We machine car wheels on vertical-spindle lathes and run and repair our own cells. At present a robot takes out a finished wheel, sets it down and then fetches a blank, while the lathe stands idle. We need a dual two-finger heavy-load gripper for a six-axis robot: one side takes the finished wheel, the wrist turns, and the other side loads the blank.

Each wheel is held by its plain, wet barrel, which must not be marked. It must stay held if air or power fails or the emergency stop is pressed. Coolant and aluminium chips reach everything. Our fitters want ordinary spare parts, and must be able to change a sensor with the tool on the robot. Our plants will take about 150 tools a year.

| Need | Target or limit |
|---|---|
| Payload | 50 kg a side, accelerated at up to 5 m/s² |
| Wheels | barrel 415 to 446 mm, rim up to 530 mm |
| Finger travel | 100 mm each, at 100 mm/s |
| Centring of the wheel | within 0.5 mm |
| Duty | one swap a minute, 6,000 h a year |
| Length, without wheels | 1,800 mm |
| Width, fingers open (lathe door) | 850 mm |
| Mass, without wheels | 90 kg |
| Robot flange | ISO 9409-1-125-6-M10 |
| Flange axis while a level wheel is loaded | leaning 10 to 20° back from the lathe |
| Supply | air at 6 bar, 8 at most; two 24 V DC circuits, 1 A each |
| Protection | IP46 |
| Cost to build | 11,000 euros |

## Design

**What a wet wheel asks of the grip**

1. **Holding force.** A 50 kg wheel accelerated upwards at 5 m/s² pulls with 50 × (9.81 + 5) = 740 N along its axis. The barrel is plain, so friction alone carries this. Bare metal rollers would mark the barrel and slip, so I choose polyurethane treads and assume 0.45 wet. The rollers must then press with 740 / 0.45 = 1,644 N in all.

2. **Four free rollers a wheel.** Two on each finger let the wheel settle as the fingers close. They stand 66° and 124° round from straight ahead, so the tip roller is 101 mm beyond the wheel's axis and the wheel can't slide out forwards. At these angles each newton of finger force gives 1.14 N on the treads. Each finger therefore needs about 720 N at the wheel.

**Two wheels on one wrist**

3. **Back to back.** Side by side, two gripping units are over 1,100 mm wide, and the door gives 850. Placed at opposite ends of a frame, only one unit enters the lathe.

4. **An arch.** A straight frame would keep the flange axis upright over a level wheel. I slope both arms down by 14°, so the wrist leans back by 14° when the working unit is level. The idle unit then hangs at 28°.

5. **A welded frame.** A solid aluminium arch of 485 × 355 × 119 mm would weigh about 53 kg. Welded from 4 mm S355, with 9 mm ends and a 10 mm flange pad, it comes to about 18 kg. It needs no pattern or die, which suits the price at 150 a year. A level wheel hangs 732 mm out from the frame's middle, which gives 50 × 9.81 × 0.732 = 359 N m. With the unit's own mass and the acceleration I take 690 N m. The four upright walls alone then see about 22 MPa, so the frame can stay open underneath for the fitter.

**100 mm of travel in a shallow body**

6. **Direct air cylinders.** Full closing force at 100 mm/s is 333 W a unit, and the supply gives 48 W, so an electric screw would have to creep on to the wheel. A wedge drive at 45° needs 100 mm of piston travel, a wedge face as long and a 20 mm piston across the body. That is at least 220 mm against the 119 here, and takes the tool to about 1,815 mm. Two cylinders in line along the jaws' travel fit.

7. **Bore.** The wheel sits 342 mm ahead of guides about 155 mm long, and the rod pulls 62 mm behind them. With greased friction of 0.1, 720 N at the wheel costs about 1,130 N at the rod. A 50 mm bore with a 16 mm rod gives 1,762 mm² × 0.6 MPa × 0.95 = 1,004 N, which is too little. A 63 mm bore gives 1,662 N a jaw, or about 3,330 N for both, and leaves about 1,000 N a finger. The treads then hold 2 × 1,000 × 1.14 × 0.45 = 1,026 N.

8. **Plain hardened guides.** Ball guides would waste less force, but chips and coolant come close. Each jaw travels about 66 km a year (184 mm × 360,000). So 42CrMo4 jaws, induction-hardened and ground, run on replaceable ground O1 rails with 0.05 mm play and their own grease nipples. I check guides and fingers at 5,574 N for both jaws, a quarter above the 4,440 N of 8 bar. That gives 2,787 × 0.342 = 953 N m a jaw.

9. **Rack and pinion between the jaws.** Without it the wheel's centre would drift with each guide's friction. The module is 1.5 with 20 teeth. If one finger is blocked at 8 bar, both racks push the pinion the same way with 4,440 N in all. That is 4,440 / (14 × 10) = 32 MPa on its bush. The 14 mm axle is seated in the 22 mm wall between the cylinders.

**Fingers for either hand**

10. **Plate, rib and carrier.** Finger plate and rib are 15 mm 7075, which keeps mass off the long overhang. The 21 mm carrier is 42CrMo4, because spring in the finger uses up closing travel. All three are drilled for both hands, so one part number serves every finger. At the check load the two root dowels, 72 mm apart, take 2,787 × 0.3085 / 0.072 = 11.9 kN each, so they are hardened and stand in close round holes.

11. **Two carrier positions.** The jaw takes the carrier in two places, 18 mm apart. The outer grips barrels from 437 mm, and the inner from 406 mm. In the inner place the tip rollers still open to 550 mm, which passes a 530 mm rim.

**Keeping hold when the air goes**

12. **Holding valves.** A piloted double check valve is flanged to each mounting plate, with no tube between it and the cylinders. The emergency stop cuts the coils, the 5/3 valves centre and vent the tubes, and the check valves shut.

13. **Sensing.** Two M5 inductive switches a unit read a flag on one jaw, one for gripped and one for open. A pressure switch must also see over 5 bar before a wheel counts as held.

14. **Hoses and leads.** The robot's hose and cable enter through a split gland in the frame's side. Regulator, valves and junction box sit on the inner ribs. Switch leads run outside to slit grommets in the frame.

**Making**

- Frame: laser-cut, the top folded, welded, then faced and bored at ends and pad.
- Bodies: 300 a year use about 161 m of profile, enough for a solid 6061 extrusion die. They are then milled, bored from both ends, honed and hard-anodised.
- Jaws, drivers, racks, carriers: milled from 42CrMo4. Rails: hardened and ground.
- Pistons, rods, glands, rollers, pins, collars: turned, with sealing and guiding diameters of piston and gland cut in one chucking.
- Finger plates and ribs: laser-cut with stock, edges milled.
- Treads: moulded on to bronze rollers in a small mould.
- Strips, wiper plates, brackets: laser-cut sheet. Wipers, blades, grommets: cut from rubber sheet.
- Bought: valves, regulator, switches, seals, bushes, dowels, screws.

**Assembly and repair**

1. Weld, machine and coat the frame. Fit the adapter ring, then the valves, regulator and junction box.
2. Fit the rails to the body. Build each cylinder on the bench and push it in.
3. Slide in the jaws with their racks, fit drivers, spacers and end plates, then the pinion through notches in the rails.
4. Fit strips, wipers and centre cover.
5. Bolt on mounting plate and holding valve, then the unit to the frame.
6. Fit switches and fingers, connect, grease, and test for leaks and for grip with the air cut.

A switch comes off with the unit in place, by its nut, one clip (two on one of the units), two grommets and a plug that is reached through the frame's open underside.

**Check against the brief**

- Payload: missed. The treads hold 1,026 N against 740 N by calculation, with the wheel level; wet friction and the wheel on the hanging side are to be tested. That is only 1.4 times the load, and a friction grip should have twice. At just over 5 bar, which still counts as held, it falls to 1,026 × 5 / 6 = 855 N. The finger plates therefore need padded rests close under the wheel's upper rim, to catch it if it slips; their height has to be worked out for the range of wheels.
- Wheels: met with the carriers in the inner place, which grips 415 to 446 mm and opens past a 530 mm rim. The gripped switch must be set along its slot for each size. In the outer place the gripped switch already stands at its slot's end, and would miss barrels under about 442 mm. Marking is to be tested.
- Travel: met, 100 mm. Speed: to be tested.
- Centring: open, and to be tested. Backlash is 0.05 mm, and guide play gives 0.05 × 342 / 155 = 0.11 mm at the wheel. Along the fingers the centre also moves by up to 1.6 mm between the smallest and the largest barrel, which breaks the 0.5 mm limit unless the robot corrects it for each size. The buyer has still to confirm that the cell can do so.
- Duty: not shown. Wear of guides, piston seals and treads is to be tested over 360,000 swaps a year, and the fingers' fatigue worked out, to set service intervals before release.
- Length: met, about 1,620 mm over the tip rollers against 1,800. Width: met, 750 mm over the sliding strips against 850.
- Mass: open. The model comes to 78 kg on estimate; the rests, locks and seals still to come must be shown to stay within the other 12 kg.
- Flange: met, with six M10 bolts on a 125 mm circle, an 80 mm spigot and a 10 mm dowel. Lean: met, 14° where 10 to 20° is asked.
- Supply: met. The sensors draw 60 mA and the valves 170 mA, each from a 1 A circuit, about 5.5 W in all. The grip is worked out at 6 bar, and the valves are rated for 10.
- Held without air or power: missed. Trapped air holds the wheel at first, which is to be tested, but a slow leak would in time release it. Each unit therefore needs a spring-applied lock that clamps its jaws as soon as the tubes lose their air, while the trapped air still grips in full; its size and added mass have to be worked out.
- Sensor change on the robot: met for the inductive switches; to be tested for the pressure switches, which are part of the holding valves.
- Ordinary spares: met in part. Seals, bushes, switches and valves are bought, but treads, wipers, blades and rails are made to drawing, so a stock of them must be agreed with the buyer.
- IP46: missed. The guide slot is covered, with gaps under 1 mm, but not sealed against a jet. Its covers need sealing lips, whose shape has to be worked out, and their drag too, which will cost some grip. An open vent would take a jet straight on its filter, so a 2 mm wall of the end plate stands before it, and the air leaves by a 3.5 mm hole at the plate's upper and lower edges. Valves, switches, plugs and junction box are bought to IP66, because IP65 stops short of strong jets and IP67 covers dipping. A jet test must follow.
- Cost: not costed. The welded frame, parts common to both hands and bought valves serve it, but parts and labour must be priced against the 11,000 euros before release.

The guides' friction takes over a third of the closing force, which is the price of long fingers on a short body. The chip-blowing elbows beside the rollers are left for the cell to pipe.

The model that follows doesn't yet have the padded rests, the jaw locks or the slot's sealing lips. The rests and locks hold up its release, because a wheel could fall without them. The lips must be in before a tool works in coolant.

design.py (build123d, millimetres) builds the pieces and their assembly, and ends with product, the parts list, where each made piece names the folder of its shop programs. Its other words: bodies: what moves as one, the first standing still; joins: how the copies of a body hold; joints: a tree, each at 0 in the pose drawn; stops: copies that meet at the end of a range; couples: gears, screws, belts and cables; cables: drawn only; order: each copy with the way it comes from, and how far; show: about six seconds of the product at work; stands: false if it is held, hung or bolted down; mounted: what a wall, door or bench holds; part_of: the larger machine; carries: the load of its use; yearly: how many are made in a year; spec: the ratings, loads, sizes and flows of such a product; drives: what moves each axis; tools: tool points with their payload; tolerances: datums, sizes and fits that matter, by piece. Part 1 of 3:

FILE: design.py
"""Dual two-finger heavy-load gripper: two pneumatic long-stroke units on an arched frame, for handling wheels."""

import math
from collections import defaultdict
from functools import cache
from typing import NamedTuple

from build123d import *


X, Y, Z = Vector(1, 0, 0), Vector(0, 1, 0), Vector(0, 0, 1)
BOTH = (1, -1)
LEAD_IN = 0.4  # chamfer at the mouth of tapped and reamed holes
EDGE = 0.8  # chamfer on the edges of milled plates
DOWEL_OVER, DOWEL_GRIP = 0.008, 0.02  # dowels are m6; the holes that keep them are reamed so much under, to P7
DOWEL_SLOT = 1  # of two dowels that only locate, the second stands in a slot so much longer than wide
DOWEL_SLIP, DOWEL_POSITION = 0.02, 0.02  # two that share a load slip into holes reamed so much over, and placed within this zone
G18 = 9.728  # ISO 228 G1/8
PITCH = {3: 0.5, 4: 0.7, 5: 0.8, 6: 1, 8: 1.25, 10: 1.5, G18: 0.907}
CORE = {3: 2.5, 4: 3.3, 5: 4.2, 6: 5, 8: 6.8, 10: 8.5, G18: 8.8}
CLEAR = {3: 3.4, 4: 4.5, 5: 5.5, 6: 6.6, 8: 9, 10: 11}
CAP_SEAT = {4: (8, 4.5), 5: (9.5, 5.5), 6: (11, 6.5), 8: (14, 8.5), 10: (17.5, 11)}  # counterbores for ISO 4762


class Holes(NamedTuple):
    """Like holes: their mouths, the way out of the metal, size, depth, and a counterbore (d, depth) or countersink (d,)."""
    at: list
    out: Vector
    d: float
    depth: float
    kind: str = "drilled"  # drilled, flat (bottomed), reamed or tapped
    through: bool = False
    seat: tuple = ()

    @property
    def pilot(self):
        """Size, depth and point angle of the drill."""
        if self.kind == "tapped" and self.d == G18:
            return CORE[G18], self.depth + 1.5, 180
        if self.kind == "tapped":
            return CORE[self.d], self.depth + 3 * PITCH[self.d], 140
        if self.kind == "reamed":
            return round(self.d) - 0.2, self.depth + 0.6, 140 if self.through else 180
        return self.d, self.depth, 180 if self.kind == "flat" else 140


class DowelSlot(NamedTuple):
    """A through slot for the second of two dowels: its mouth, the way out of the metal, the way to the first dowel, width and depth."""
    at: tuple
    out: Vector
    along: Vector
    d: float
    depth: float

    @property
    def pilot(self):
        """The hole that lets the cutter in."""
        return Holes([self.at], self.out, self.d - 1, self.depth, through=True)


def clearance(at, out, screw, depth, sunk=False):
    return Holes(at, out, CLEAR[screw], depth, through=True, seat=CAP_SEAT[screw] if sunk else ())


def sin(angle):
    return math.sin(math.radians(angle))


def cos(angle):
    return math.cos(math.radians(angle))


def tan(angle):
    return math.tan(math.radians(angle))


# ---------------------------------------------------------------- gripper unit
# Its pieces share one datum: the middle of the unit's back, with the jaws toward -x and travelling along y.
# Moving pieces are sized for the +y jaw, fully closed.
STROKE = 100
OPENING, SPRING = 8, 2.5  # travel left when the rollers meet the wheel, and how much of it fingers and treads give at full force
OPEN = STROKE - OPENING
UNIT_LENGTH, UNIT_DEPTH, UNIT_HEIGHT = 560, 119, 82
END_PLATE = 12
FRONT, TOP, BODY_END = -UNIT_DEPTH, UNIT_HEIGHT / 2, UNIT_LENGTH / 2 - END_PLATE
REAR_CHAMFER, CORNER = 22, 1
PAD_X, PAD_Y = 9, 143  # mounting pad in the middle of the back
FLUTE_X, FLUTE_WIDTH, FLUTE_DEPTH = -8, 3, 2  # groove along the pad
TRUSS_X, TRUSS_Y = -67, (-191, -73, 73, 191)  # crossed ribs between shallow pockets
TRUSS_LENGTH, TRUSS_WIDTH, TRUSS_RIB, TRUSS_RADIUS, TRUSS_DEPTH = 101, 68, 8, 3.5, 1.5
PORT_X, INNER_PORT, OUTER_PORT, PASSAGE = -57.5, 15, 133, 4

# Two blind cylinders in line. Each widens in two cones, so that no seal is squeezed as it passes a port or the driver's slot
BORE_X, BORE, GLAND_SEAT, MOUTH = -53, 63, 64, 65
CONE, CONE_RISE = 1.5, 0.5  # ISO 3601-2 lead-in of 18 degrees, at each step and mouth of the bores and at the rod's neck
WALL_HALF, PISTON_LENGTH, GLAND_LENGTH, GLAND_FLANGE = 11, 20, 18, 3  # the wall between the cylinders carries the pinion's axle
BUMPER_D, BUMPER_BORE, BUMPER_THICK, BUMPER_SEAT = 36, 22, 3, 2
PISTON_Y = WALL_HALF + BUMPER_THICK - BUMPER_SEAT
GLAND_Y = PISTON_Y + PISTON_LENGTH + STROKE + BUMPER_THICK - BUMPER_SEAT
SPACER_Y = GLAND_Y + GLAND_LENGTH
SEAT_Y, MOUTH_Y = GLAND_Y - 2.5, SPACER_Y - GLAND_FLANGE  # the outer cone stops the gland, with 0.3 of end play
BORE_STEPS = [(BORE, GLAND_SEAT, SEAT_Y), (GLAND_SEAT, MOUTH, MOUTH_Y)]
HONE_RELIEF = 3  # the stones run out into this length at the floor, which the wear band never reaches
FLOOR_RELIEF = [(BORE / 2 + CONE_RISE, WALL_HALF), (BORE / 2 + CONE_RISE, WALL_HALF + HONE_RELIEF), (BORE / 2, WALL_HALF + HONE_RELIEF + CONE)]
MOUTH_LEAD = [(MOUTH / 2, BODY_END - CONE), (MOUTH / 2 + CONE_RISE, BODY_END)]
SLOT_WIDTH, SLOT_RADIUS, SPACER_D, SPACER_WALL = 24, 5.5, 64, 3  # the driver's way from bore to jaw
SPACER_NOTCH = (3.1, 6)  # width and depth
CHANNELS = {"open": (13.5, 12), "close": (132.5, -12)}  # half length and z of the air channels in the pad, each joining two chambers
CHANNEL_WIDTH, CHANNEL_DEPTH = 5, 5
FACE_CORD, FACE_GROOVE, FACE_DEPTH, CHANNEL_SEAL_R = 1.5, 2, 1.15, 4.5  # O-rings between flat faces; the last is their line round a channel

FLOOR_X, ROOM_Z = -88, 24  # T-slot
RAIL_X, RAIL_THICK, RAIL_IN, RAIL_OUT, RAIL_CHAMFER = -110, 10, 16, 37.5, 1
RAIL_ROOM = 0.7  # between an end plate and a rail, which is sawn to length and grows in hardening
RAIL_FACE, RAIL_END = RAIL_X - RAIL_THICK, BODY_END - RAIL_ROOM
PINION_WAY = (14, 1.2)  # length and depth of a notch in each rail, between the jaws' travels, which lets the pinion in and out
QUENCH_RADIUS, GROOVE_RADIUS = 0.5, 0.8  # in corners that are hardened, and in the jaw's grooves once ground
RAIL_SCREW_Z, RAIL_SCREW_Y = 29.5, [48 * (k - 4.5) for k in range(10)]
GUIDE_PLAY, STEM_PLAY = 0.025, 0.05  # a side: across one ground rail, and between the two as they lie in the body
STEM_Z = RAIL_IN - STEM_PLAY
JAW_IN, HEAD_IN, DRIVER_Y, DRIVER_THICK = 11, 67, SPACER_Y + 1.5, 14
JAW_OUT = DRIVER_Y + DRIVER_THICK
HEAD_X, HEAD_Z = -138, 36
WING_X, WING_Z, NOSE_X, NOSE_RAMP = -100.5, 23, -115.8, 1.5
KEEL_X, KEEL_Y, DRIVER_Z = FLOOR_X - 1, 75, 11
ROD_D, NECK_D, FORK_THICK, FORK_X, FORK_TIP, ROD_SEAT = 16, 10, 8, -65, -43, 6
# Grease goes from a nipple under the head through the stem to a groove in each flank, and from there by a shallow flute across
# the head's face and one across the wing's, where these bear on the rails
GREASE_X, GREASE_Y, GREASE_WAY, GREASE_END = -126, 115, 5, 20
FLANK_X, FLANK_GROOVE, FLANK_DEPTH, HEAD_FLUTE, GREASE_FLUTE = -113, 3, 0.8, 5, 0.5
HEAD_FLUTE_AT = (RAIL_FACE - GUIDE_PLAY - GREASE_FLUTE + HEAD_FLUTE / 2, GREASE_Y)
GREASE_PATH = [HEAD_FLUTE_AT, (FLANK_X, GREASE_Y), (FLANK_X, GREASE_END), (RAIL_X + GUIDE_PLAY + GREASE_FLUTE - FLANK_GROOVE / 2, GREASE_END)]

MODULE, TEETH, BACKLASH, PINION_WIDTH = 1.5, 20, 0.05, 11.5  # the backlash comes off the pinion alone
PITCH_R, TOOTH_PITCH = MODULE * TEETH / 2, math.pi * MODULE
RACK_WIDTH, RACK_BACK, RACK_TIP_Y, RACK_PAD_Y, RACK_PAD_Z = 12, ROOM_Z - 0.15, -111, (18, 72), 3
RACK_RELIEF, RACK_RELIEF_Y, RACK_RAMP = 0.5, 16, 1  # the toothed part passes over the other jaw
RACK_GAPS = [k * TOOTH_PITCH - OPENING for k in range(-21, 5)]
# With one finger blocked, both racks push the pinion the same way: 4,440 N at 8 bar, 32 MPa on the bush and 105 MPa in the axle
AXLE_D, AXLE_FOOT, AXLE_HEAD_X, AXLE_HEAD_D, AXLE_HEAD, AXLE_FLATS, AXLE_STUD = 14, -58, WING_X + 0.2, 20, 5, 17, 15
PINION_BORE, PINION_BUSH = 16, 10  # ISO 3547 wrapped bush 14 x 16 x 10

COVER_Y, COVER_Z, COVER_THICK = 60, 37, 14
COVER_REBATE, COVER_SCREW_Y = (4.4, 1.6), 48  # width and depth over the strips' screws; its own screws pass through the rails
STRIP, STRIP_RADIUS, STRIP_CORNER = 0.6, 1, 6  # stainless strips over the slot
SHIM, SHIM_D = 0.8, 9  # ISO 7089 M4
INNER_STRIP_Y, INNER_STRIP_WIDTH = (-50, HEAD_IN - 0.5), 31.4
STRIP_SHIMS = {1: 1, -1: 3}  # under each jaw's inner strip, so that one passes 1 mm over the other
BLADE_Y, BLADE, BLADE_SLOT, BLADE_SIZE, BLADE_BITE = 53, 3, 2.5, (8, 2 * RAIL_IN + 0.3), 0.15  # rubber blades shut the cover's two mouths
BLADE_FLOORS = {s: NOSE_X - shims * SHIM - STRIP + BLADE_BITE - BLADE_SIZE[0] for s, shims in STRIP_SHIMS.items()}
OUTER_STRIP = 0.8  # stiff enough to be tumbled, since a hand can reach it
OUTER_STRIP_X, OUTER_STRIP_END, OUTER_STRIP_WIDTH, OUTER_STRIP_FOOT = RAIL_FACE - 0.4, 275, 50, HEAD_X + 2
WIPER, WIPER_FITTED, WIPER_LIP = 2, 2 * SHIM, 0.3  # the screws clamp through two shims, and the lip presses on the rails
WIPER_HOLE = SHIM_D - 0.3  # keeps them captive
WIPER_PLATE = 1  # backs the wiper at the head's inner end
RAIL_HEAD, RAIL_CAP = 4, 2.4  # low screw heads, and the caps that lie flush over them where the rails are bared
WINDOW, WINDOW_SIZE, WINDOW_RADIUS = (-26, 0), (24, 21), 2.5
FILTER_SIZE, FILTER = (27, 21), 6  # trapped between the window's ledges and the body
WINDOW_DEPTH, VENT_WAY = 10, 3.5  # the wall left outside keeps jets off the filter; a hole across the plate lets the air out above and below

BRACKET_X, BRACKET_FOOT, BRACKET_Y, BRACKET_TOP, BRACKET_SHEET = -117, -99, (-262, -148), 64, 2
SWITCH_Y, SWITCH_Z, SWITCH_FACE, SWITCH_LENGTH = (-159, -253), 55, -124, 25  # gripped, open
SWITCH_MIDDLE, SWITCH_SLOT = sum(SWITCH_Y) / 2, (100, CLEAR[5])
LEAD_D, LEAD_GRIP, LEAD_APART = 2.5, 2.3, 1.35  # a lead, the slots that grip it, and how far it lies off the middle of a pair
LEAD_ENTRY, LEAD_HOLE = (-156, -14), 14  # where the switches' leads go into the frame; their moulded plugs pass the hole
GROMMET, GROMMET_OVER = 4, 0.7
CLIP_TAB, CLIP_LOOP, CLIP_WALL, UNIT_CLIP_Z = 11, 7.4, 1, 8
FLAG_X, FLAG_FOOT, FLAG_WIDTH, FLAG_TOP, FLAG_SHEET = SWITCH_FACE - 1, HEAD_X + 0.5, 18, 62, 1.5
FLAG_TONGUE = (2 * SPRING, 14)  # width and length: it faces the first switch only from the rollers' touch to 3 short of closed
FLAG_Y = -SWITCH_Y[0] - OPENING + SPRING

END_SCREWS = [(x, s * 32) for x in (-35.5, -70.5, -105.5) for s in BOTH]
PAD_SCREWS = [(y, s * 27) for y in (-120, -40, 40, 120) for s in BOTH]
PAD_DOWELS = [(s * 85, -27) for s in BOTH]  # in mounting plate and frame the first has a hole and the second a slot
CARRIER_SCREWS = [(102, -22), (146, 22), (102, 22), (146, -22)]  # the first two have centring sleeves
SECOND_SEAT = 18  # the jaw takes the carrier this much further in as well, for smaller wheels
JAW_SCREWS = [(y - inward, z) for y, z in CARRIER_SCREWS for inward in (0, SECOND_SEAT)]
SLEEVE_D, SLEEVE_LENGTH = 14, 8
RACK_SCREWS, RACK_DOWELS = [(38, 10), (52, 10)], [(24, 10), (66, 10)]
DRIVER_SCREWS = (-100, -126)
INNER_STRIP_SCREWS = [(60, s * 6) for s in BOTH]
WIPER_SCREWS = [(-130, s * 20) for s in BOTH]
FLAG_SCREWS = [(-133, FLAG_Y + s * 4.5) for s in BOTH]
BRACKET_SCREWS = [(-106, y) for y in (-156, -200, -244)]

RAIL_TAPS = Holes([(RAIL_X, y, s * RAIL_SCREW_Z) for s in BOTH for y in RAIL_SCREW_Y], -X, 6, 14, "tapped")
COVER_TAPS = Holes([(RAIL_X, k * COVER_SCREW_Y, s * RAIL_SCREW_Z) for k in BOTH for s in BOTH], -X, 5, 13, "tapped")
AXLE_SEAT = Holes([(FLOOR_X, 0, 0)], -X, AXLE_D, AXLE_FOOT - FLOOR_X - 0.6, "reamed")
AXLE_TAP = Holes([(AXLE_FOOT, 0, 0)], -X, 8, AXLE_STUD + 2, "tapped")
PAD_TAPS = Holes([(PAD_X, *p) for p in PAD_SCREWS], X, 10, 22, "tapped")
PAD_DOWEL_HOLES = Holes([(PAD_X, *p) for p in PAD_DOWELS], X, 10 - DOWEL_GRIP, 14, "reamed")
BACK_PASSAGES = Holes([(PAD_X - CHANNEL_DEPTH, s * y, z) for y, z in CHANNELS.values() for s in BOTH], X, PASSAGE, 31)
UNIT_CLIP_TAP = Holes([(0, SWITCH_MIDDLE - CLIP_TAB, UNIT_CLIP_Z)], X, 4, 11, "tapped")
TOP_PORTS = Holes([(PORT_X, y, TOP) for y in (-OUTER_PORT, -INNER_PORT, INNER_PORT, OUTER_PORT)], Z, G18, 6, "tapped")
TOP_PASSAGES = Holes(TOP_PORTS.at, Z, PASSAGE, 12)
BRACKET_TAPS = Holes([(*p, TOP) for p in BRACKET_SCREWS], Z, 4, 10, "tapped")
END_TAPS = {s: Holes([(x, s * BODY_END, z) for x, z in END_SCREWS], Y * s, 5, 12, "tapped") for s in BOTH}

END_PLATE_HOLES = clearance([(x, BODY_END + END_PLATE, z) for x, z in END_SCREWS], Y, 5, END_PLATE, sunk=True)
VENT_HOLE = Holes([(WINDOW[0], BODY_END + (FILTER + WINDOW_DEPTH) / 2, TOP)], Z, VENT_WAY, 2 * TOP, through=True)
SPACER_PIN_HOLE = Holes([(BORE_X, BODY_END, (SPACER_D - SPACER_WALL) / 2)], -Y, 3, 6, "reamed")  # its pin, shut in by the spacer, keeps that in line
RAIL_HOLES = clearance([(RAIL_FACE, y, RAIL_SCREW_Z) for y in RAIL_SCREW_Y], -X, 6, RAIL_THICK, sunk=True)
RAIL_COVER_HOLES = clearance([(RAIL_FACE, s * COVER_SCREW_Y, RAIL_SCREW_Z) for s in BOTH], -X, 5, RAIL_THICK)
COVER_HOLES = clearance([(RAIL_FACE - COVER_THICK, y, z) for _, y, z in COVER_TAPS.at], -X, 5, COVER_THICK, sunk=True)
JAW_TAPS = Holes([(HEAD_X, *p) for p in JAW_SCREWS], -X, 10, RAIL_FACE - HEAD_X, "tapped", through=True)
JAW_SLEEVE_SEATS = Holes(JAW_TAPS.at[:4], -X, SLEEVE_D, SLEEVE_LENGTH / 2, "reamed")
JAW_RACK_TAPS = Holes([(WING_X, *p) for p in RACK_SCREWS], X, 5, 11, "tapped")
JAW_RACK_DOWELS = Holes([(WING_X, *p) for p in RACK_DOWELS], X, 6 - DOWEL_GRIP, 9, "reamed")
JAW_DRIVER_TAPS = Holes([(x, DRIVER_Y, 0) for x in DRIVER_SCREWS], Y, 8, 17, "tapped")
JAW_INNER_TAPS = Holes([(NOSE_X, *p) for p in INNER_STRIP_SCREWS], -X, 4, 9, "tapped")
JAW_OUTER_TAPS = Holes([(x, JAW_OUT, z) for x, z in WIPER_SCREWS], Y, 4, 9, "tapped")
JAW_WIPER_TAPS = Holes([(x, HEAD_IN, z) for x, z in WIPER_SCREWS], -Y, 4, 7, "tapped")
JAW_FLAG_TAPS = Holes([(*p, -HEAD_Z) for p in FLAG_SCREWS], -Z, 3, 6, "tapped")
GREASE_TAPS = {s: Holes([(GREASE_X, GREASE_Y, s * HEAD_Z)], Z * s, 6, 8, "tapped") for s in BOTH}  # nipple in the lower one, plug in the upper
HEAD_WAYS = {s: Holes(taps.at, Z * s, GREASE_WAY, HEAD_Z + 0.5) for s, taps in GREASE_TAPS.items()}
KEEL_TAP = Holes([(KEEL_X, GREASE_Y, 0)], X, 6, 9, "tapped")
KEEL_WAY = Holes(KEEL_TAP.at, X, GREASE_WAY, KEEL_X - GREASE_X)
STEM_WAYS = {s: Holes([(FLANK_X, GREASE_Y, s * STEM_Z)], Z * s, FLANK_GROOVE, STEM_Z) for s in BOTH}
RACK_HOLES = clearance([(WING_X + RACK_WIDTH, *p) for p in RACK_SCREWS], X, 5, RACK_WIDTH, sunk=True)
RACK_DOWEL_HOLE = Holes([(WING_X + RACK_WIDTH, *RACK_DOWELS[0])], X, 6, RACK_WIDTH, "reamed", through=True)
RACK_SLOT = DowelSlot((WING_X + RACK_WIDTH, *RACK_DOWELS[1]), X, -Y, RACK_DOWEL_HOLE.d, RACK_WIDTH)
DRIVER_HOLES = clearance([(x, JAW_OUT, 0) for x in DRIVER_SCREWS], Y, 8, DRIVER_THICK, sunk=True)
OUTER_STRIP_HOLES = clearance([(x, JAW_OUT + WIPER_FITTED + OUTER_STRIP, z) for x, z in WIPER_SCREWS], Y, 4, OUTER_STRIP)
BRACKET_HOLES = clearance([(*p, TOP + BRACKET_SHEET) for p in BRACKET_SCREWS], Z, 4, BRACKET_SHEET)
FLAG_HOLES = clearance([(*p, -HEAD_Z - FLAG_SHEET) for p in FLAG_SCREWS], -Z, 3, FLAG_SHEET)

# Turned pieces stand on z = 0: outlines are (radius, z), grooves are (from z, to z
NOSE_D, GLAND_D = 58, GLAND_SEAT - 0.06  # the narrow nose lets the air past
PISTON_OUTSIDE = [(NOSE_D / 2, 0), (NOSE_D / 2, 3), (30.8, 3), (31.3, 3.5), (31.3, 17.5), (30.8, 18), (NOSE_D / 2, 18), (NOSE_D / 2, PISTON_LENGTH)]
BAND_GROOVE, PISTON_GROOVE = (4.5, 9.6, 60), (11.3, 16, 57)
ROD_Z, BUMPER_Z = PISTON_LENGTH - ROD_SEAT, PISTON_LENGTH - BUMPER_SEAT
PISTON_INSIDE = [(8.3, BUMPER_Z), (8.02, BUMPER_Z - 0.3), (8.02, ROD_Z), (6, ROD_Z), (6, ROD_Z - FACE_DEPTH), (CLEAR[8] / 2, ROD_Z - FACE_DEPTH)]
GLAND_OUTSIDE = [(NOSE_D / 2, 0), (NOSE_D / 2, 2.5), (31.5, 2.5), (GLAND_D / 2, 3.5), (GLAND_D / 2, GLAND_LENGTH - GLAND_FLANGE),
                 (MOUTH / 2 - 0.1, GLAND_LENGTH - GLAND_FLANGE), (MOUTH / 2 - 0.1, GLAND_LENGTH)]
BUSH_D, BUSH_LENGTH, GLAND_BORE = 18, 8, 16.4
SCRAPER_D, SCRAPER_CASE, SCRAPER_LIP = 22, 3, 4
GLAND_INSIDE = [(BUSH_D / 2 + 0.4, 0), (BUSH_D / 2, 0.7), (BUSH_D / 2, BUSH_LENGTH), (GLAND_BORE / 2, BUSH_LENGTH), (GLAND_BORE / 2, GLAND_LENGTH)]
SCRAPER_SEAT = [(SCRAPER_D / 2 + 0.3, GLAND_LENGTH), (SCRAPER_D / 2, GLAND_LENGTH - 0.5), (SCRAPER_D / 2, GLAND_LENGTH - SCRAPER_CASE)]
GLAND_GROOVE, ROD_SEAL_GROOVE = (6, 8.7, 60.9), (9.8, 13.2, 20.1)
ROD_LENGTH = JAW_OUT - PISTON_Y - ROD_Z
ROD_NECK = (ROD_LENGTH - DRIVER_THICK - 0.05, ROD_LENGTH - DRIVER_THICK + FORK_THICK + 0.05, NECK_D)
ROD_HEAD_R = ROD_D / 2 - CONE_RISE  # the head passes through the rod seal, so the gland meets a cone from either end
ROD_OUTSIDE = [(7.4, 0), (ROD_D / 2, 2), (ROD_D / 2, ROD_NECK[0] - CONE), (ROD_HEAD_R, ROD_NECK[0]), (ROD_HEAD_R, ROD_LENGTH - 0.5), (ROD_HEAD_R - 0.5, ROD_LENGTH)]
ROD_TAP = Holes([(0, 0, 0)], -Z, 8, 17, "tapped")
AXLE_LENGTH, AXLE_R = AXLE_FOOT - AXLE_HEAD_X, AXLE_D / 2 - 0.008
AXLE_OUTSIDE = [(3.1, -AXLE_STUD), (AXLE_TAP.d / 2, 0.9 - AXLE_STUD), (AXLE_TAP.d / 2, 0), (AXLE_D / 2 - 0.4, 0), (AXLE_R, 1.2),
                (AXLE_R, AXLE_LENGTH), (AXLE_HEAD_D / 2, AXLE_LENGTH), (AXLE_HEAD_D / 2, AXLE_LENGTH + AXLE_HEAD)]
STUD_RELIEF, AXLE_RELIEF = (-2.5, 0, 6.2), (AXLE_LENGTH - 1, AXLE_LENGTH, AXLE_D - 0.5)

# ---------------------------------------------------------------- fingers
# Finger pieces: x runs forward from the carrier's back, y inward from the finger's outer face.
# Each is drilled on both sides of its z = 0, so that it serves the other hand when turned over.
FINGER_Y = 280  # outer face from the unit's middle, with the wheel gripped
CARRIER_THICK, CARRIER_END, PLATE, RIB = 21, 243, 15, 15
ROOT_X, ROOT_HOLES = CARRIER_THICK / 2, [30 + 18 * k for k in range(5)]  # the outer two take dowels
PLATE_EDGE = [(186, 93), (130, 87), (CARRIER_THICK, 130), (0, 130), (0, 0), (356, 0), (435, 32), (437, 65), (424, 76)]
PLATE_HOLLOW = (310, 43)  # deepest point of the arc that clears the wheel
PLATE_RADII = {PLATE_EDGE[0]: 12, PLATE_EDGE[1]: 180, PLATE_EDGE[5]: 40, PLATE_EDGE[6]: 3, PLATE_EDGE[7]: 8, PLATE_EDGE[8]: 8}
PLATE_WINDOWS, WINDOW_CORNER = [[(26, 28), (90, 28), (90, 77), (26, 96)], [(150, 26), (222, 26), (222, 39), (150, 54)]], 5.5
RIB_EDGE = [(0, -HEAD_Z), (305, -HEAD_Z), (305, -20), (32, HEAD_Z), (0, HEAD_Z)]
RIB_RADII = {RIB_EDGE[2]: 8, RIB_EDGE[3]: 40}
RIB_WINDOW = [(30, -13), (134, -13), (134, -1), (30, 22)]
RIB_SCREWS, RIB_DOWEL_Z = (47, 112, 177, 242), 27
WHEEL_X, WHEEL_D, BARREL_D = -457, 530, 446
ROLLER_D, ROLLER_HEIGHT, ROLLER_ROOT, ROLLER_RIM, ROLLER_BORE, ROLLER_PLAY = 52, 26, 37, 5, 16, 0.2
ROLLER_ANGLES = (66, 124)  # round the wheel, from straight ahead
CORE_D, CORE_ROOT, TREAD_SQUEEZE = 40, 28, 0.3  # the bronze core under the polyurethane tread follows its groove
GRIP_R = (BARREL_D + ROLLER_D) / 2 - TREAD_SQUEEZE
PINS = [(HEAD_X - WHEEL_X + GRIP_R * cos(a), FINGER_Y - GRIP_R * sin(a)) for a in ROLLER_ANGLES]
ELBOW_OFF, ELBOW_ANGLE = 24, 195  # beside each pin, a port that blows chips off the roller; its hose is the cell's and is left out
ELBOWS = [(x + ELBOW_OFF * cos(ELBOW_ANGLE), y + ELBOW_OFF * sin(ELBOW_ANGLE)) for x, y in PINS]
COLLAR_D, COLLAR_THICK = 28, 6  # sets the roller's height
SHANK_D, PIN_THREAD, PIN_TIP, PIN_HEAD_D, PIN_HEAD = 12, 10, 37, 24, 4
PIN_SOCKET, PIN_SOCKET_DEPTH = 6, 5  # for the key that holds the pin while its nut is tightened
SHANK_END, JOURNAL = COLLAR_THICK + PLATE - 0.5, ROLLER_HEIGHT - PIN_HEAD
PIN_RIM = [(PIN_HEAD_D / 2 - LEAD_IN, -ROLLER_HEIGHT), (PIN_HEAD_D / 2, LEAD_IN - ROLLER_HEIGHT)]
PIN_OUTSIDE = [*PIN_RIM, (PIN_HEAD_D / 2, -JOURNAL), (ROLLER_BORE / 2 - 0.04, -JOURNAL), (ROLLER_BORE / 2 - 0.04, -0.3),
               (ROLLER_BORE / 2 - 0.34, 0), (SHANK_D / 2 - 0.015, 0), (SHANK_D / 2 - 0.015, SHANK_END - 0.6), (SHANK_D / 2 - 0.6, SHANK_END),
               (PIN_THREAD / 2, SHANK_END), (PIN_THREAD / 2, PIN_TIP - 1), (PIN_THREAD / 2 - 1, PIN_TIP)]
ROLLER_TOP = -HEAD_Z - PLATE - COLLAR_THICK - ROLLER_PLAY
ROLLER_INSIDE = [(PIN_HEAD_D / 2 + 0.5, 0), (PIN_HEAD_D / 2 + 0.5, PIN_HEAD + 2 * ROLLER_PLAY), (ROLLER_BORE / 2 + 0.6, PIN_HEAD + 2 * ROLLER_PLAY),
                 (ROLLER_BORE / 2, PIN_HEAD + 1), (ROLLER_BORE / 2, ROLLER_HEIGHT)]


def grooved(d, root, edge):
    """A roller's outline: two rims, with a groove of 90 degrees between them."""
    flank = (d - root) / 2
    half = [(d / 2 - edge, 0)] * bool(edge) + [(d / 2, edge), (d / 2, ROLLER_RIM), (root / 2, ROLLER_RIM + flank)]
    return half + [(r, ROLLER_HEIGHT - z) for r, z in reversed(half)]


TREAD_OUTSIDE, CORE_OUTSIDE = grooved(ROLLER_D, ROLLER_ROOT, 0.5), grooved(CORE_D, CORE_ROOT, 0)

CARRIER_HOLES = clearance([(CARRIER_THICK, FINGER_Y - OPENING - y, z) for y, z in CARRIER_SCREWS], X, 10, CARRIER_THICK, sunk=True)
CARRIER_SLEEVE_SEATS = Holes([(0, y, z) for _, y, z in CARRIER_HOLES.at[:2]], -X, SLEEVE_D, SLEEVE_LENGTH / 2 + 0.2, "reamed")
CARRIER_TAPS = {s: Holes([(ROOT_X, y, s * HEAD_Z) for y in ROOT_HOLES[1:4]], Z * s, 8, 13, "tapped") for s in BOTH}
CARRIER_DOWELS = {s: Holes([(ROOT_X, y, s * HEAD_Z) for y in ROOT_HOLES[::4]], Z * s, 8 - DOWEL_GRIP, 14, "reamed") for s in BOTH}
CARRIER_RIB_TAP = Holes([(ROOT_X, RIB, 0)], -Y, 6, 13, "tapped")
CARRIER_RIB_DOWELS = Holes([(ROOT_X, RIB, s * RIB_DOWEL_Z) for s in BOTH], -Y, 6 - DOWEL_GRIP, 8, "reamed")
PLATE_ROOT_HOLES = clearance([(ROOT_X, y, PLATE / 2) for y in ROOT_HOLES[1:4]], Z, 8, PLATE)
PLATE_DOWELS = Holes([(ROOT_X, y, PLATE / 2) for y in ROOT_HOLES[::4]], Z, 8 + DOWEL_SLIP, PLATE, "reamed", through=True)
PLATE_RIB_HOLES = clearance([(x, RIB / 2, PLATE / 2) for x in RIB_SCREWS], Z, 6, PLATE)
PLATE_PIN_HOLES = Holes([(*p, PLATE / 2) for p in PINS], Z, SHANK_D, PLATE, "reamed", through=True)
PLATE_ELBOW_TAPS = Holes([(*p, PLATE / 2) for p in ELBOWS], Z, 6, PLATE, "tapped", through=True)
RIB_HOLE = {s: Holes([(ROOT_X, 0, s * RIB / 2)], Z * s, CLEAR[6], RIB, through=True, seat=(13.5,)) for s in BOTH}  # for ISO 10642 M6
RIB_DOWELS = Holes([(ROOT_X, s * RIB_DOWEL_Z, RIB / 2) for s in BOTH], Z, 6 + DOWEL_SLIP, RIB, "reamed", through=True)
RIB_TAPS = Holes([(x, -HEAD_Z, 0) for x in RIB_SCREWS], -Y, 6, 12, "tapped")
PIN_PILOT = Holes([(0, 0, -ROLLER_HEIGHT)], -Z, PIN_SOCKET + 0.2, PIN_SOCKET_DEPTH + 2)
COLLAR_HOLE = Holes([(0, 0, COLLAR_THICK)], Z, SHANK_D + 0.2, COLLAR_THICK, through=True)

# ---------------------------------------------------------------- frame
# Its datum is the middle of the top, with z along the robot's flange axis.
SLOPE, FRAME_MIDDLE, FRAME_ARM, FRAME_WIDTH, FRAME_DEPTH, SKIN, SKIN_RADIUS = 14, 188, 153, 355, 119, 4, 8
FRAME_TOP = 66  # above a unit's centre line
FRAME_HOLE, FRAME_HOLE_IN, FRAME_HOLE_DOWN = 53, 68, 58
FRAME_RIB_Y = 96  # inner faces of the two ribs
FRAME_END, FRAME_END_WINDOW = 9, (120, 64)  # the holding valve stands in this opening
ADAPTER_PAD, ADAPTER_PAD_LENGTH = 10, 170
MOUNT_X, MOUNT_Y, MOUNT_Z, NOTCH, NOTCH_DEPTH = 31, 140, 53, (18, 20, 4.5), 10
MOUNT_SCREWS = [(63 * k, s * 46.5) for k in range(-2, 3) for s in BOTH]
NOTCHES = [(y, z + math.copysign(3, z)) for y, z in MOUNT_SCREWS]
RING_D, RING_THICK, RING_BORE = 180, 15, 32
FLANGE_PCD, FLANGE_SPIGOT, FLANGE_DOWEL = 125, (80, 6), 10  # ISO 9409-1-125-6-M10
FRAME_SPIGOT = (50, 12)
FLANGE_BOLTS = [(FLANGE_PCD / 2 * cos(a), FLANGE_PCD / 2 * sin(a)) for a in range(0, 360, 60)]
RING_SCREWS = [(FLANGE_PCD / 2 * cos(a), FLANGE_PCD / 2 * sin(a)) for a in (30, 150, 210, 330)]
RING_DOWEL = (0, FLANGE_PCD / 2)
# The blocks on the ribs are screwed on from behind, each by two screws that a driver reaches through a hole of the side wall.
BLOCK_SCREWS = [(0, s * 16) for s in BOTH]
INLET_X, INLET_HOLE, PLUG_X, PLUG_HOLE = -13, 18, 13, 16.5
RIB_LEAD_IN = 27  # the leads' hole, from the frame's end
LANE_Y, CLIP_Y = 27, 35  # tubes and leads run between the rows of flange bolts
HOLD_BLOCK, HOLD_SCREWS = (56, 44, 30), [(s * 21, 0) for s in BOTH]  # the holding valve, flanged to the mounting plate

MOUNT_HOLES = clearance([(MOUNT_X, *p) for p in PAD_SCREWS], X, 10, MOUNT_X - PAD_X, sunk=True)
MOUNT_DOWEL = Holes([(MOUNT_X, *PAD_DOWELS[0])], X, 10, MOUNT_X - PAD_X, "reamed", through=True)
MOUNT_SLOT = DowelSlot((MOUNT_X, *PAD_DOWELS[1]), X, Y, MOUNT_DOWEL.d, MOUNT_DOWEL.depth)
MOUNT_WAYS = Holes([(MOUNT_X, 0, z) for _, z in CHANNELS.values()], X, CHANNEL_WIDTH, MOUNT_X - PAD_X, through=True, seat=(10, FACE_DEPTH))
MOUNT_VALVE_TAPS = Holes([(MOUNT_X, *p) for p in HOLD_SCREWS], X, 5, 12, "tapped")
MOUNT_EDGE_HOLES = clearance([(PAD_X + NOTCH_DEPTH, *p) for p in MOUNT_SCREWS], -X, 6, MOUNT_X - PAD_X - NOTCH_DEPTH)
FRAME_END_TAPS = Holes([(*p, FRAME_END) for p in MOUNT_SCREWS], Z, 6, FRAME_END, "tapped", through=True)
END_DOWELS = [(-y, z, FRAME_END) for y, z in PAD_DOWELS]  # the frame's end faces the unit
FRAME_END_DOWEL = Holes(END_DOWELS[:1], Z, MOUNT_DOWEL.d, FRAME_END, "reamed", through=True)
FRAME_END_SLOT = DowelSlot(END_DOWELS[1], Z, -X, MOUNT_DOWEL.d, FRAME_END)
PAD_RING_TAPS = Holes([(*p, ADAPTER_PAD) for p in RING_SCREWS], Z, 8, ADAPTER_PAD, "tapped", through=True)
PAD_CLIP_TAP = Holes([(0, CLIP_Y + CLIP_TAB, 0)], -Z, 4, ADAPTER_PAD, "tapped", through=True)
PAD_BOLT_HOLES = clearance([(*p, ADAPTER_PAD) for p in FLANGE_BOLTS], Z, 10, ADAPTER_PAD)
PAD_RING_DOWEL = Holes([(*RING_DOWEL, ADAPTER_PAD)], Z, FLANGE_DOWEL, ADAPTER_PAD, "reamed", through=True)
RING_HOLES = clearance([(*p, RING_THICK) for p in RING_SCREWS], Z, 8, RING_THICK, sunk=True)
RING_BOLT_HOLES = clearance([(*p, RING_THICK) for p in FLANGE_BOLTS], Z, 10, RING_THICK)
RING_DOWEL_HOLE = Holes([(*RING_DOWEL, RING_THICK)], Z, FLANGE_DOWEL - DOWEL_GRIP, RING_THICK, "reamed", through=True)
RING_BELOW = [(FRAME_SPIGOT[0] / 2 - 1, -FRAME_SPIGOT[1]), (FRAME_SPIGOT[0] / 2 - 0.02, 1 - FRAME_SPIGOT[1]), (FRAME_SPIGOT[0] / 2 - 0.02, 0),
              (RING_D / 2 - 0.5, 0), (RING_D / 2, 0.5)]
RING_ABOVE = [(RING_D / 2, RING_THICK - 1), (RING_D / 2 - 1, RING_THICK), (FLANGE_SPIGOT[0] / 2 - 0.01, RING_THICK),
              (FLANGE_SPIGOT[0] / 2 - 0.01, RING_THICK + FLANGE_SPIGOT[1] - 1), (FLANGE_SPIGOT[0] / 2 - 1, RING_THICK + FLANGE_SPIGOT[1])]


def on_arm(side, inward, down):
    """A point of the frame's side view, measured from an end and down from the sloping top."""
    along = FRAME_ARM - inward
    return side * (FRAME_MIDDLE / 2 + along * cos(SLOPE) - down * sin(SLOPE)), -along * sin(SLOPE) - down * cos(SLOPE)


def arch(down, inward=0):
    """The frame's bent line at a depth under its top, from left to right."""
    knee = FRAME_MIDDLE / 2 - down * tan(SLOPE / 2)
    return [on_arm(-1, inward, down), (-knee, -down), (knee, -down), on_arm(1, inward, down)]


SIDE_HOLES = [on_arm(-1, FRAME_HOLE_IN, FRAME_HOLE_DOWN), (0, -FRAME_HOLE_DOWN), on_arm(1, FRAME_HOLE_IN, FRAME_HOLE_DOWN)]
FIXTURE_HOLES = [(s * 20, k * 78) for s in BOTH for k in BOTH]  # hold the top while its edges are broken; the ring covers them
TOP_CLEARANCES = [(FRAME_SPIGOT[0] + 2, [(0, 0)]), (12, [*FLANGE_BOLTS, RING_DOWEL]), (10, RING_SCREWS), (CLEAR[6], FIXTURE_HOLES)]
RIB_OPENINGS = [(INLET_HOLE, [(INLET_X, -FRAME_HOLE_DOWN)]), (PLUG_HOLE, [(PLUG_X, -FRAME_HOLE_DOWN)]),
                (LEAD_HOLE, [on_arm(s, RIB_LEAD_IN, FRAME_TOP - LEAD_ENTRY[1]) for s in BOTH]),
                (CLEAR[4], [p for _, up in BLOCK_SCREWS for p in ((INLET_X, up - FRAME_HOLE_DOWN), on_arm(1, FRAME_HOLE_IN, FRAME_HOLE_DOWN - up))])]


# ---------------------------------------------------------------- features
def facing(at, out):
    """A place whose z points along out."""
    return Plane(Vector(at), z_dir=out).location


def across_y(y):
    """A sketch plane at y that is drawn in (x, z); its normal is -y."""
    return Plane.XZ.offset(-y)


def rounded(points, radii=None):
    """A sketch of a polygon, with one radius at all corners or {corner: radius}."""
    with BuildSketch() as sketch:
        with BuildLine():
            Polyline(*points, close=True)
        make_face()
        round_corners(sketch, radii if isinstance(radii, dict) else dict.fromkeys(points, radii) if radii else {})
    return sketch.sketch


def round_corners(sketch, radii):
    for corner, radius in radii.items():
        fillet(sketch.vertices().sort_by_distance(corner)[0], radius)


def prism(sketch, plane, amount, mode=Mode.ADD):
    """Extrudes a flat sketch from a plane, along the plane's normal."""
    extrude(plane * sketch, amount, dir=plane.z_dir, mode=mode)


def block(x, y, z, mode=Mode.ADD):
    """A box between two x, two y and two z."""
    with Locations(tuple(sum(span) / 2 for span in (x, y, z))):
        Box(*(abs(b - a) for a, b in (x, y, z)), mode=mode)


def turned(outline, mode=Mode.ADD):
    """Revolves (radius, z) points about z."""
    revolve(Plane.XZ * rounded(outline), Axis.Z, mode=mode)


def solid_round(outline, mode=Mode.ADD):
    turned([(0, outline[0][1]), *outline, (0, outline[-1][1])], mode)


def groove(z0, z1, root, mouth):
    turned([(root / 2, z0), (mouth / 2, z0), (mouth / 2, z1), (root / 2, z1)], Mode.SUBTRACT)


def hexagon(across, z0, z1, mode=Mode.ADD):
    with BuildSketch() as flats:
        RegularPolygon(across / 2, 6, major_radius=False)
    prism(flats.sketch, Plane.XY.offset(z0), z1 - z0, mode)


def hole_shape(h):
    """The room that one hole takes, under z = 0."""
    r = h.d / 2
    outline = [(r, 0), (r, -h.depth)]
    if len(h.seat) == 2:
        outline[:1] = [(h.seat[0] / 2, 0), (h.seat[0] / 2, -h.seat[1]), (r, -h.seat[1])]
    elif h.seat or h.kind in ("tapped", "reamed"):
        mouth = h.seat[0] / 2 if h.seat else r + LEAD_IN
        outline[:1] = [(mouth, 0), (r, r - mouth)]
    d, depth, point = h.pilot
    if not h.through and d < h.d:
        outline += [(d / 2, -h.depth), (d / 2, -depth)]
    tip = h.depth if h.through else depth + d / 2 * tan(90 - point / 2)
    with BuildPart() as room:
        turned([(0, 0), *outline, (0, -tip)])
    return room.part


def drill(*sets):
    for h in sets:
        room = hole_shape(h)
        with Locations(*(facing(at, h.out) for at in h.at)):
            add(room, mode=Mode.SUBTRACT)


def slot_outline(slot):
    with BuildSketch() as sketch:
        SlotCenterToCenter(DOWEL_SLOT, slot.d)
    return sketch.sketch


def cut_slot(slot):
    """Cuts a dowel's slot, with a lead-in at its mouth."""
    outline, mouth = slot_outline(slot), Plane(slot.at, x_dir=slot.along, z_dir=slot.out)
    prism(outline, mouth, -slot.depth, Mode.SUBTRACT)
    extrude(mouth.offset(-LEAD_IN) * outline, LEAD_IN, taper=-45, mode=Mode.SUBTRACT)


def track(points, width):
    """A sketch of the groove that a cutter leaves along these points."""
    with BuildSketch() as sketch:
        for a, b in zip(points, points[1:]):
            SlotCenterPoint(((a[0] + b[0]) / 2, (a[1] + b[1]) / 2), b, width)
    return sketch.sketch


def angle_section(heel, leg, foot, sheet, radius):
    """A bent right angle: from the heel (outer corner) one arm runs to leg in y, the other to foot in x."""
    x, y = heel
    inner = (x + math.copysign(sheet, foot - x), y + math.copysign(sheet, leg - y))
    return rounded([heel, (foot, y), (foot, inner[1]), inner, (inner[0], leg), (x, leg)], {heel: radius + sheet, inner: radius})


# ---------------------------------------------------------------- pieces of the frame
def make_frame_top():
    outer, inner = arch(0), arch(SKIN)
    with BuildPart() as top:
        section = rounded(outer + inner[::-1], dict.fromkeys(outer[1:3], SKIN_RADIUS + SKIN) | dict.fromkeys(inner[1:3], SKIN_RADIUS))
        prism(section, across_y(FRAME_WIDTH / 2), FRAME_WIDTH)
        for d, places in TOP_CLEARANCES:
            drill(Holes([(*p, 0) for p in places], Z, d, SKIN, through=True))
        for s in BOTH:
            x, z = on_arm(s, FRAME_HOLE_IN, -1)
            drill(Holes([(x, 0, z)], Vector(s * sin(SLOPE), 0, cos(SLOPE)), FRAME_HOLE, SKIN + 2, through=True))
    return top.part


def web_outline(inward):
    upper = arch(SKIN, inward)
    return rounded(upper + arch(FRAME_DEPTH, inward)[::-1], dict.fromkeys(upper[1:3], SKIN_RADIUS))


def make_frame_side():
    with BuildPart() as side:
        prism(web_outline(0), Plane.XY, SKIN)
        with Locations(*SIDE_HOLES):
            Hole(FRAME_HOLE / 2)
    return side.part


def make_frame_rib():
    with BuildPart() as rib:
        prism(web_outline(FRAME_END), Plane.XY, SKIN)
        for d, places in RIB_OPENINGS:
            with Locations(*places):
                Hole(d / 2)
    return rib.part


def make_frame_end():
    with BuildPart() as end:
        block((SKIN - FRAME_WIDTH / 2, FRAME_WIDTH / 2 - SKIN), (FRAME_TOP - FRAME_DEPTH, FRAME_TOP - SKIN), (0, FRAME_END))
        with BuildSketch():
            RectangleRounded(*FRAME_END_WINDOW, 10)
            with Locations((-LEAD_ENTRY[0], LEAD_ENTRY[1])):
                Circle(LEAD_HOLE / 2)
        extrude(amount=FRAME_END, mode=Mode.SUBTRACT)
        drill(FRAME_END_TAPS, FRAME_END_DOWEL)
        cut_slot(FRAME_END_SLOT)
    return end.part


def make_adapter_pad():
    with BuildPart() as pad:
        block((-ADAPTER_PAD_LENGTH / 2, ADAPTER_PAD_LENGTH / 2), (-FRAME_RIB_Y, FRAME_RIB_Y), (0, ADAPTER_PAD))
        Hole(FRAME_SPIGOT[0] / 2)
        drill(PAD_RING_TAPS, PAD_BOLT_HOLES, PAD_RING_DOWEL, PAD_CLIP_TAP)
    return pad.part


def make_adapter_ring():
    with BuildPart() as ring:
        solid_round(RING_BELOW + RING_ABOVE)
        Hole(RING_BORE / 2)
        drill(RING_HOLES, RING_BOLT_HOLES, RING_DOWEL_HOLE)
    return ring.part


def make_mounting_plate():
    with BuildPart() as plate:
        with BuildSketch(Plane.YZ.offset(PAD_X)):
            RectangleRounded(2 * MOUNT_Y, 2 * MOUNT_Z, CORNER)
        extrude(amount=MOUNT_X - PAD_X)
        with BuildSketch(Plane.YZ.offset(PAD_X)):  # open seats for the screws into the frame
            with Locations(*NOTCHES):
                RectangleRounded(*NOTCH)
        extrude(amount=NOTCH_DEPTH, mode=Mode.SUBTRACT)
        drill(MOUNT_HOLES, MOUNT_DOWEL, MOUNT_WAYS, MOUNT_VALVE_TAPS, MOUNT_EDGE_HOLES)
        cut_slot(MOUNT_SLOT)
    return plate.part


# ---------------------------------------------------------------- pieces of a gripper unit
def body_outline(stock=0):
    """The body's section in (x, z); stock is left on the pad and in the T-slot."""
    half = [(PAD_X + stock, TOP), (FLUTE_X + FLUTE_WIDTH / 2, TOP), (FLUTE_X + FLUTE_WIDTH / 4, TOP - FLUTE_DEPTH),
            (FLUTE_X - FLUTE_WIDTH / 4, TOP - FLUTE_DEPTH), (FLUTE_X - FLUTE_WIDTH / 2, TOP), (FRONT + CORNER, TOP), (FRONT, TOP - CORNER),
            (FRONT, RAIL_OUT - stock), (RAIL_X - stock, RAIL_OUT - stock), (RAIL_X - stock, ROOM_Z - stock), (FLOOR_X - stock, ROOM_Z - stock)]
    return half + [(x, -z) for x, z in reversed(half)]


def end_outline():
    half = [(0, TOP - REAR_CHAMFER), (-REAR_CHAMFER, TOP), (RAIL_FACE + CORNER, TOP), (RAIL_FACE, TOP - CORNER)]
    return half + [(x, -z) for x, z in reversed(half)]


def truss_pockets():
    """Four triangles round the crossing of two ribs."""
    long, wide = TRUSS_LENGTH / 2, TRUSS_WIDTH / 2
    slant = math.degrees(math.atan2(wide, long))
    dx, dy = TRUSS_RIB / 2 / cos(slant), TRUSS_RIB / 2 / sin(slant)
    triangles = [t for s in BOTH for t in ([(s * dx, 0), (s * wide, dy - long), (s * wide, long - dy)], [(0, s * dy), (dx - wide, s * long), (wide - dx, s * long)])]
    return [rounded(t, TRUSS_RADIUS) for t in triangles]

def bore_room():
    """The room of one cylinder, along z from the unit's middle."""
    cones = [point for narrow, wide, y in BORE_STEPS for point in ((narrow / 2, y - CONE), (wide / 2, y))]
    with BuildPart() as room:
        solid_round([*FLOOR_RELIEF, *cones, *MOUTH_LEAD])
    return room.part


def make_body():
    pockets, cylinder = truss_pockets(), bore_room()
    with BuildPart() as body:
        prism(rounded(body_outline()), across_y(BODY_END), 2 * BODY_END)
        beside_pad = rounded([(-REAR_CHAMFER, TOP), (0, TOP - REAR_CHAMFER), (0, REAR_CHAMFER - TOP), (-REAR_CHAMFER, -TOP), (PAD_X, -TOP), (PAD_X, TOP)])
        for s in BOTH:
            prism(beside_pad, across_y(s * BODY_END), s * (BODY_END - PAD_Y), Mode.SUBTRACT)
            with Locations(facing((BORE_X, 0, 0), Y * s)):
                add(cylinder, mode=Mode.SUBTRACT)
            with BuildSketch(Plane.YZ.offset(FLOOR_X)):  # the driver's slot, open at the end
                with Locations((s * BODY_END, 0)):
                    RectangleRounded(2 * (BODY_END - MOUTH_Y), SLOT_WIDTH, SLOT_RADIUS)
            extrude(amount=10, mode=Mode.SUBTRACT)
            with BuildSketch(Plane.XY.offset(s * TOP)):
                with Locations(*((TRUSS_X, y) for y in TRUSS_Y)):
                    add(pockets)
            extrude(amount=-s * TRUSS_DEPTH, mode=Mode.SUBTRACT)
            drill(END_TAPS[s])
        for y, z in CHANNELS.values():
            with BuildSketch(Plane.YZ.offset(PAD_X)):
                with Locations((0, z)):
                    SlotCenterToCenter(2 * y, CHANNEL_WIDTH)
            extrude(amount=-CHANNEL_DEPTH, mode=Mode.SUBTRACT)
            with BuildSketch(Plane.YZ.offset(PAD_X)):  # O-ring groove round the channel
                with Locations((0, z)):
                    SlotCenterToCenter(2 * y, 2 * CHANNEL_SEAL_R + FACE_GROOVE)
                    SlotCenterToCenter(2 * y, 2 * CHANNEL_SEAL_R - FACE_GROOVE, mode=Mode.SUBTRACT)
            extrude(amount=-FACE_DEPTH, mode=Mode.SUBTRACT)
        drill(RAIL_TAPS, COVER_TAPS, AXLE_SEAT, AXLE_TAP, PAD_TAPS, PAD_DOWEL_HOLES, BRACKET_TAPS, UNIT_CLIP_TAP)
        drill(BACK_PASSAGES, TOP_PORTS, TOP_PASSAGES)
    return body.part


def make_end_plate():
    with BuildPart() as plate:
        prism(rounded(end_outline()), across_y(BODY_END), -END_PLATE)
        ends = plate.faces().sort_by(Axis.Y)
        chamfer(ends[0].edges() + ends[-1].edges(), EDGE)
        with BuildSketch(across_y(BODY_END)):
            with Locations(WINDOW):
                RectangleRounded(*WINDOW_SIZE, WINDOW_RADIUS)  # corner radius
        extrude(amount=-WINDOW_DEPTH, mode=Mode.SUBTRACT)
        with BuildSketch(across_y(BODY_END)):
            with Locations(WINDOW):
                RectangleRounded(*FILTER_SIZE, WINDOW_RADIUS)
        extrude(amount=-FILTER, mode=Mode.SUBTRACT)
        drill(END_PLATE_HOLES, SPACER_PIN_HOLE, VENT_HOLE)
    return plate.part


def make_guide_rail():
    with BuildPart() as rail:
        block((RAIL_FACE, RAIL_X), (-RAIL_END, RAIL_END), (RAIL_IN, RAIL_OUT))
        chamfer(rail.edges().filter_by(Axis.Y), RAIL_CHAMFER)
        with BuildSketch(Plane.YZ.offset(RAIL_FACE)):
            RectangleRounded(PINION_WAY[0], 2 * (RAIL_IN + PINION_WAY[1]), QUENCH_RADIUS)
        extrude(amount=RAIL_THICK, mode=Mode.SUBTRACT)
        drill(RAIL_HOLES, RAIL_COVER_HOLES)
        seat_rims = rail.edges().filter_by(GeomType.CIRCLE).group_by(SortBy.RADIUS)[-1]
        fillet(seat_rims.group_by(Axis.X)[-1], QUENCH_RADIUS)
    return rail.part


def make_jaw():
    grease_groove = track(GREASE_PATH, FLANK_GROOVE)
    with BuildPart() as jaw:
        block((HEAD_X, RAIL_FACE - GUIDE_PLAY), (HEAD_IN, JAW_OUT), (-HEAD_Z, HEAD_Z))  # head, on the rails' front
        block((RAIL_FACE - GUIDE_PLAY, RAIL_X + GUIDE_PLAY), (HEAD_IN, JAW_OUT), (-STEM_Z, STEM_Z))  # stem, between them
        block((NOSE_X, RAIL_X + GUIDE_PLAY), (JAW_IN, HEAD_IN), (-STEM_Z, STEM_Z))  # its nose, which runs under the centre cover
        block((RAIL_X + GUIDE_PLAY, WING_X), (JAW_IN, JAW_OUT), (-WING_Z, WING_Z))  # wings, behind them
        block((WING_X, KEEL_X), (KEEL_Y, DRIVER_Y), (-DRIVER_Z, DRIVER_Z))  # keel, which backs the driver
        corners = [(x, JAW_OUT - 1, s * STEM_Z) for x in (RAIL_FACE - GUIDE_PLAY, RAIL_X + GUIDE_PLAY) for s in BOTH]
        fillet([jaw.edges().sort_by_distance(corner)[0] for corner in corners], GROOVE_RADIUS)
        block((HEAD_X, KEEL_X), (DRIVER_Y, JAW_OUT), (-DRIVER_Z - 0.05, DRIVER_Z + 0.05), Mode.SUBTRACT)
        chamfer(jaw.edges().sort_by_distance((NOSE_X, JAW_IN, 0))[0], NOSE_RAMP)  # lifts the other jaw's strip
        for s in BOTH:
            floor = Plane.XY.offset(s * (STEM_Z - FLANK_DEPTH))
            prism(grease_groove, floor, s * (HEAD_Z - STEM_Z + FLANK_DEPTH), Mode.SUBTRACT)
            drill(Holes([(*HEAD_FLUTE_AT, s * HEAD_Z)], Z * s, HEAD_FLUTE, HEAD_Z - STEM_Z + FLANK_DEPTH, "flat"))
        drill(*GREASE_TAPS.values(), *HEAD_WAYS.values(), KEEL_TAP, KEEL_WAY, *STEM_WAYS.values())
        drill(JAW_TAPS, JAW_SLEEVE_SEATS, JAW_RACK_TAPS, JAW_RACK_DOWELS, JAW_DRIVER_TAPS, JAW_INNER_TAPS, JAW_OUTER_TAPS, JAW_WIPER_TAPS, JAW_FLAG_TAPS)
    return jaw.part


def make_driver():
    with BuildPart() as driver:
        with BuildSketch(across_y(DRIVER_Y)):
            with Locations(((HEAD_X + 1 + FORK_TIP) / 2, 0)):
                Rectangle(FORK_TIP - HEAD_X - 1, 2 * DRIVER_Z)
            with Locations((FORK_TIP, 0)):  # fork, loose on the rod's neck
                SlotCenterToCenter(2 * (FORK_TIP - BORE_X), NECK_D + 0.5, mode=Mode.SUBTRACT)
        extrude(amount=-DRIVER_THICK)
        chamfer(driver.edges().filter_by(Axis.Y).group_by(Axis.X)[-1], 1)
        block((FORK_X, FORK_TIP), (DRIVER_Y + FORK_THICK, JAW_OUT), (-DRIVER_Z, DRIVER_Z), Mode.SUBTRACT)
        drill(DRIVER_HOLES)
    return driver.part


def rack_bar(stock=0):
    """The rack without its teeth, in (y, z); stock is left on its back."""
    heel, back = (RACK_PAD_Y[0], PITCH_R - MODULE), RACK_BACK + stock
    return rounded([(RACK_TIP_Y, heel[1]), heel, (RACK_PAD_Y[0], RACK_PAD_Z), (RACK_PAD_Y[1], RACK_PAD_Z), (RACK_PAD_Y[1], back), (RACK_TIP_Y, back)], {heel: 4.5})


def make_rack():
    tip, root = PITCH_R - MODULE, PITCH_R + 1.25 * MODULE
    half = lambda z: TOOTH_PITCH / 4 + (PITCH_R - z) * tan(20)
    bar = rack_bar()
    gap = rounded([(-half(tip), tip), (half(tip), tip), (half(root), root), (-half(root), root)])
    with BuildPart() as rack:
        with BuildSketch(Plane.YZ.offset(WING_X)):
            add(bar)
            with Locations(*((y, 0) for y in RACK_GAPS)):
                add(gap, mode=Mode.SUBTRACT)
        extrude(amount=RACK_WIDTH, dir=X)
        block((WING_X, WING_X + RACK_RELIEF), (RACK_TIP_Y, RACK_RELIEF_Y), (0, RACK_BACK), Mode.SUBTRACT)
        chamfer(rack.edges().sort_by_distance((WING_X, RACK_TIP_Y, root))[0], RACK_RAMP)
        drill(RACK_HOLES, RACK_DOWEL_HOLE)
        cut_slot(RACK_SLOT)
    return rack.part


def make_pinion():
    base, tip, root = PITCH_R * cos(20), PITCH_R + MODULE, PITCH_R - 1.25 * MODULE
    involute = lambda r: math.sqrt((r / base) ** 2 - 1) - math.acos(base / r)
    half = lambda r: (TOOTH_PITCH / 2 - BACKLASH) / 2 / PITCH_R + involute(PITCH_R) - involute(max(r, base))
    flank = lambda s, radii: [(r * math.cos(half(r)), s * r * math.sin(half(r))) for r in radii]
    radii = [base + (tip - base) * k / 5 for k in range(6)]
    with BuildSketch() as tooth:
        with BuildLine():
            for s in BOTH:
                Spline(*flank(s, radii))
                Line(*flank(s, (root - 0.5, base)))
            ThreePointArc(*flank(1, [tip]), (tip, 0), *flank(-1, [tip]))
            Line(*flank(1, [root - 0.5]), *flank(-1, [root - 0.5]))
        make_face()
    with BuildPart() as pinion:
        with BuildSketch():
            Circle(root)
            with PolarLocations(0, TEETH):
                add(tooth.sketch)
        extrude(amount=PINION_WIDTH)
        drill(Holes([(0, 0, PINION_WIDTH)], Z, PINION_BORE, PINION_WIDTH, "reamed", through=True))
    return pinion.part


def make_pinion_axle():
    with BuildPart() as axle:
        solid_round(AXLE_OUTSIDE)
        groove(*AXLE_RELIEF, AXLE_D)
        groove(*STUD_RELIEF, AXLE_D)
        with BuildSketch(Plane.XY.offset(AXLE_LENGTH + 1)):  # hexagon for a socket
            Circle(AXLE_HEAD_D)
            RegularPolygon(AXLE_FLATS / 2, 6, major_radius=False, mode=Mode.SUBTRACT)
        extrude(amount=AXLE_HEAD, mode=Mode.SUBTRACT)
    return axle.part


def make_piston():
    with BuildPart() as piston:
        solid_round(PISTON_OUTSIDE)
        groove(*BAND_GROOVE, BORE)
        groove(*PISTON_GROOVE, BORE)
        for z, out in ((0, -Z), (PISTON_LENGTH, Z)):
            drill(Holes([(0, 0, z)], out, BUMPER_D, BUMPER_SEAT, "flat"))
        solid_round(PISTON_INSIDE, Mode.SUBTRACT)
        drill(clearance([(0, 0, 0)], -Z, 8, PISTON_LENGTH, sunk=True))
    return piston.part


def make_piston_rod():
    with BuildPart() as rod:
        solid_round(ROD_OUTSIDE)
        groove(*ROD_NECK, ROD_D + 1)
        drill(ROD_TAP)
    return rod.part


def make_gland():
    with BuildPart() as gland:
        solid_round(GLAND_OUTSIDE)
        solid_round(GLAND_INSIDE, Mode.SUBTRACT)
        solid_round(SCRAPER_SEAT, Mode.SUBTRACT)
        groove(*GLAND_GROOVE, MOUTH)
        groove(*ROD_SEAL_GROOVE, ROD_D)
    return gland.part
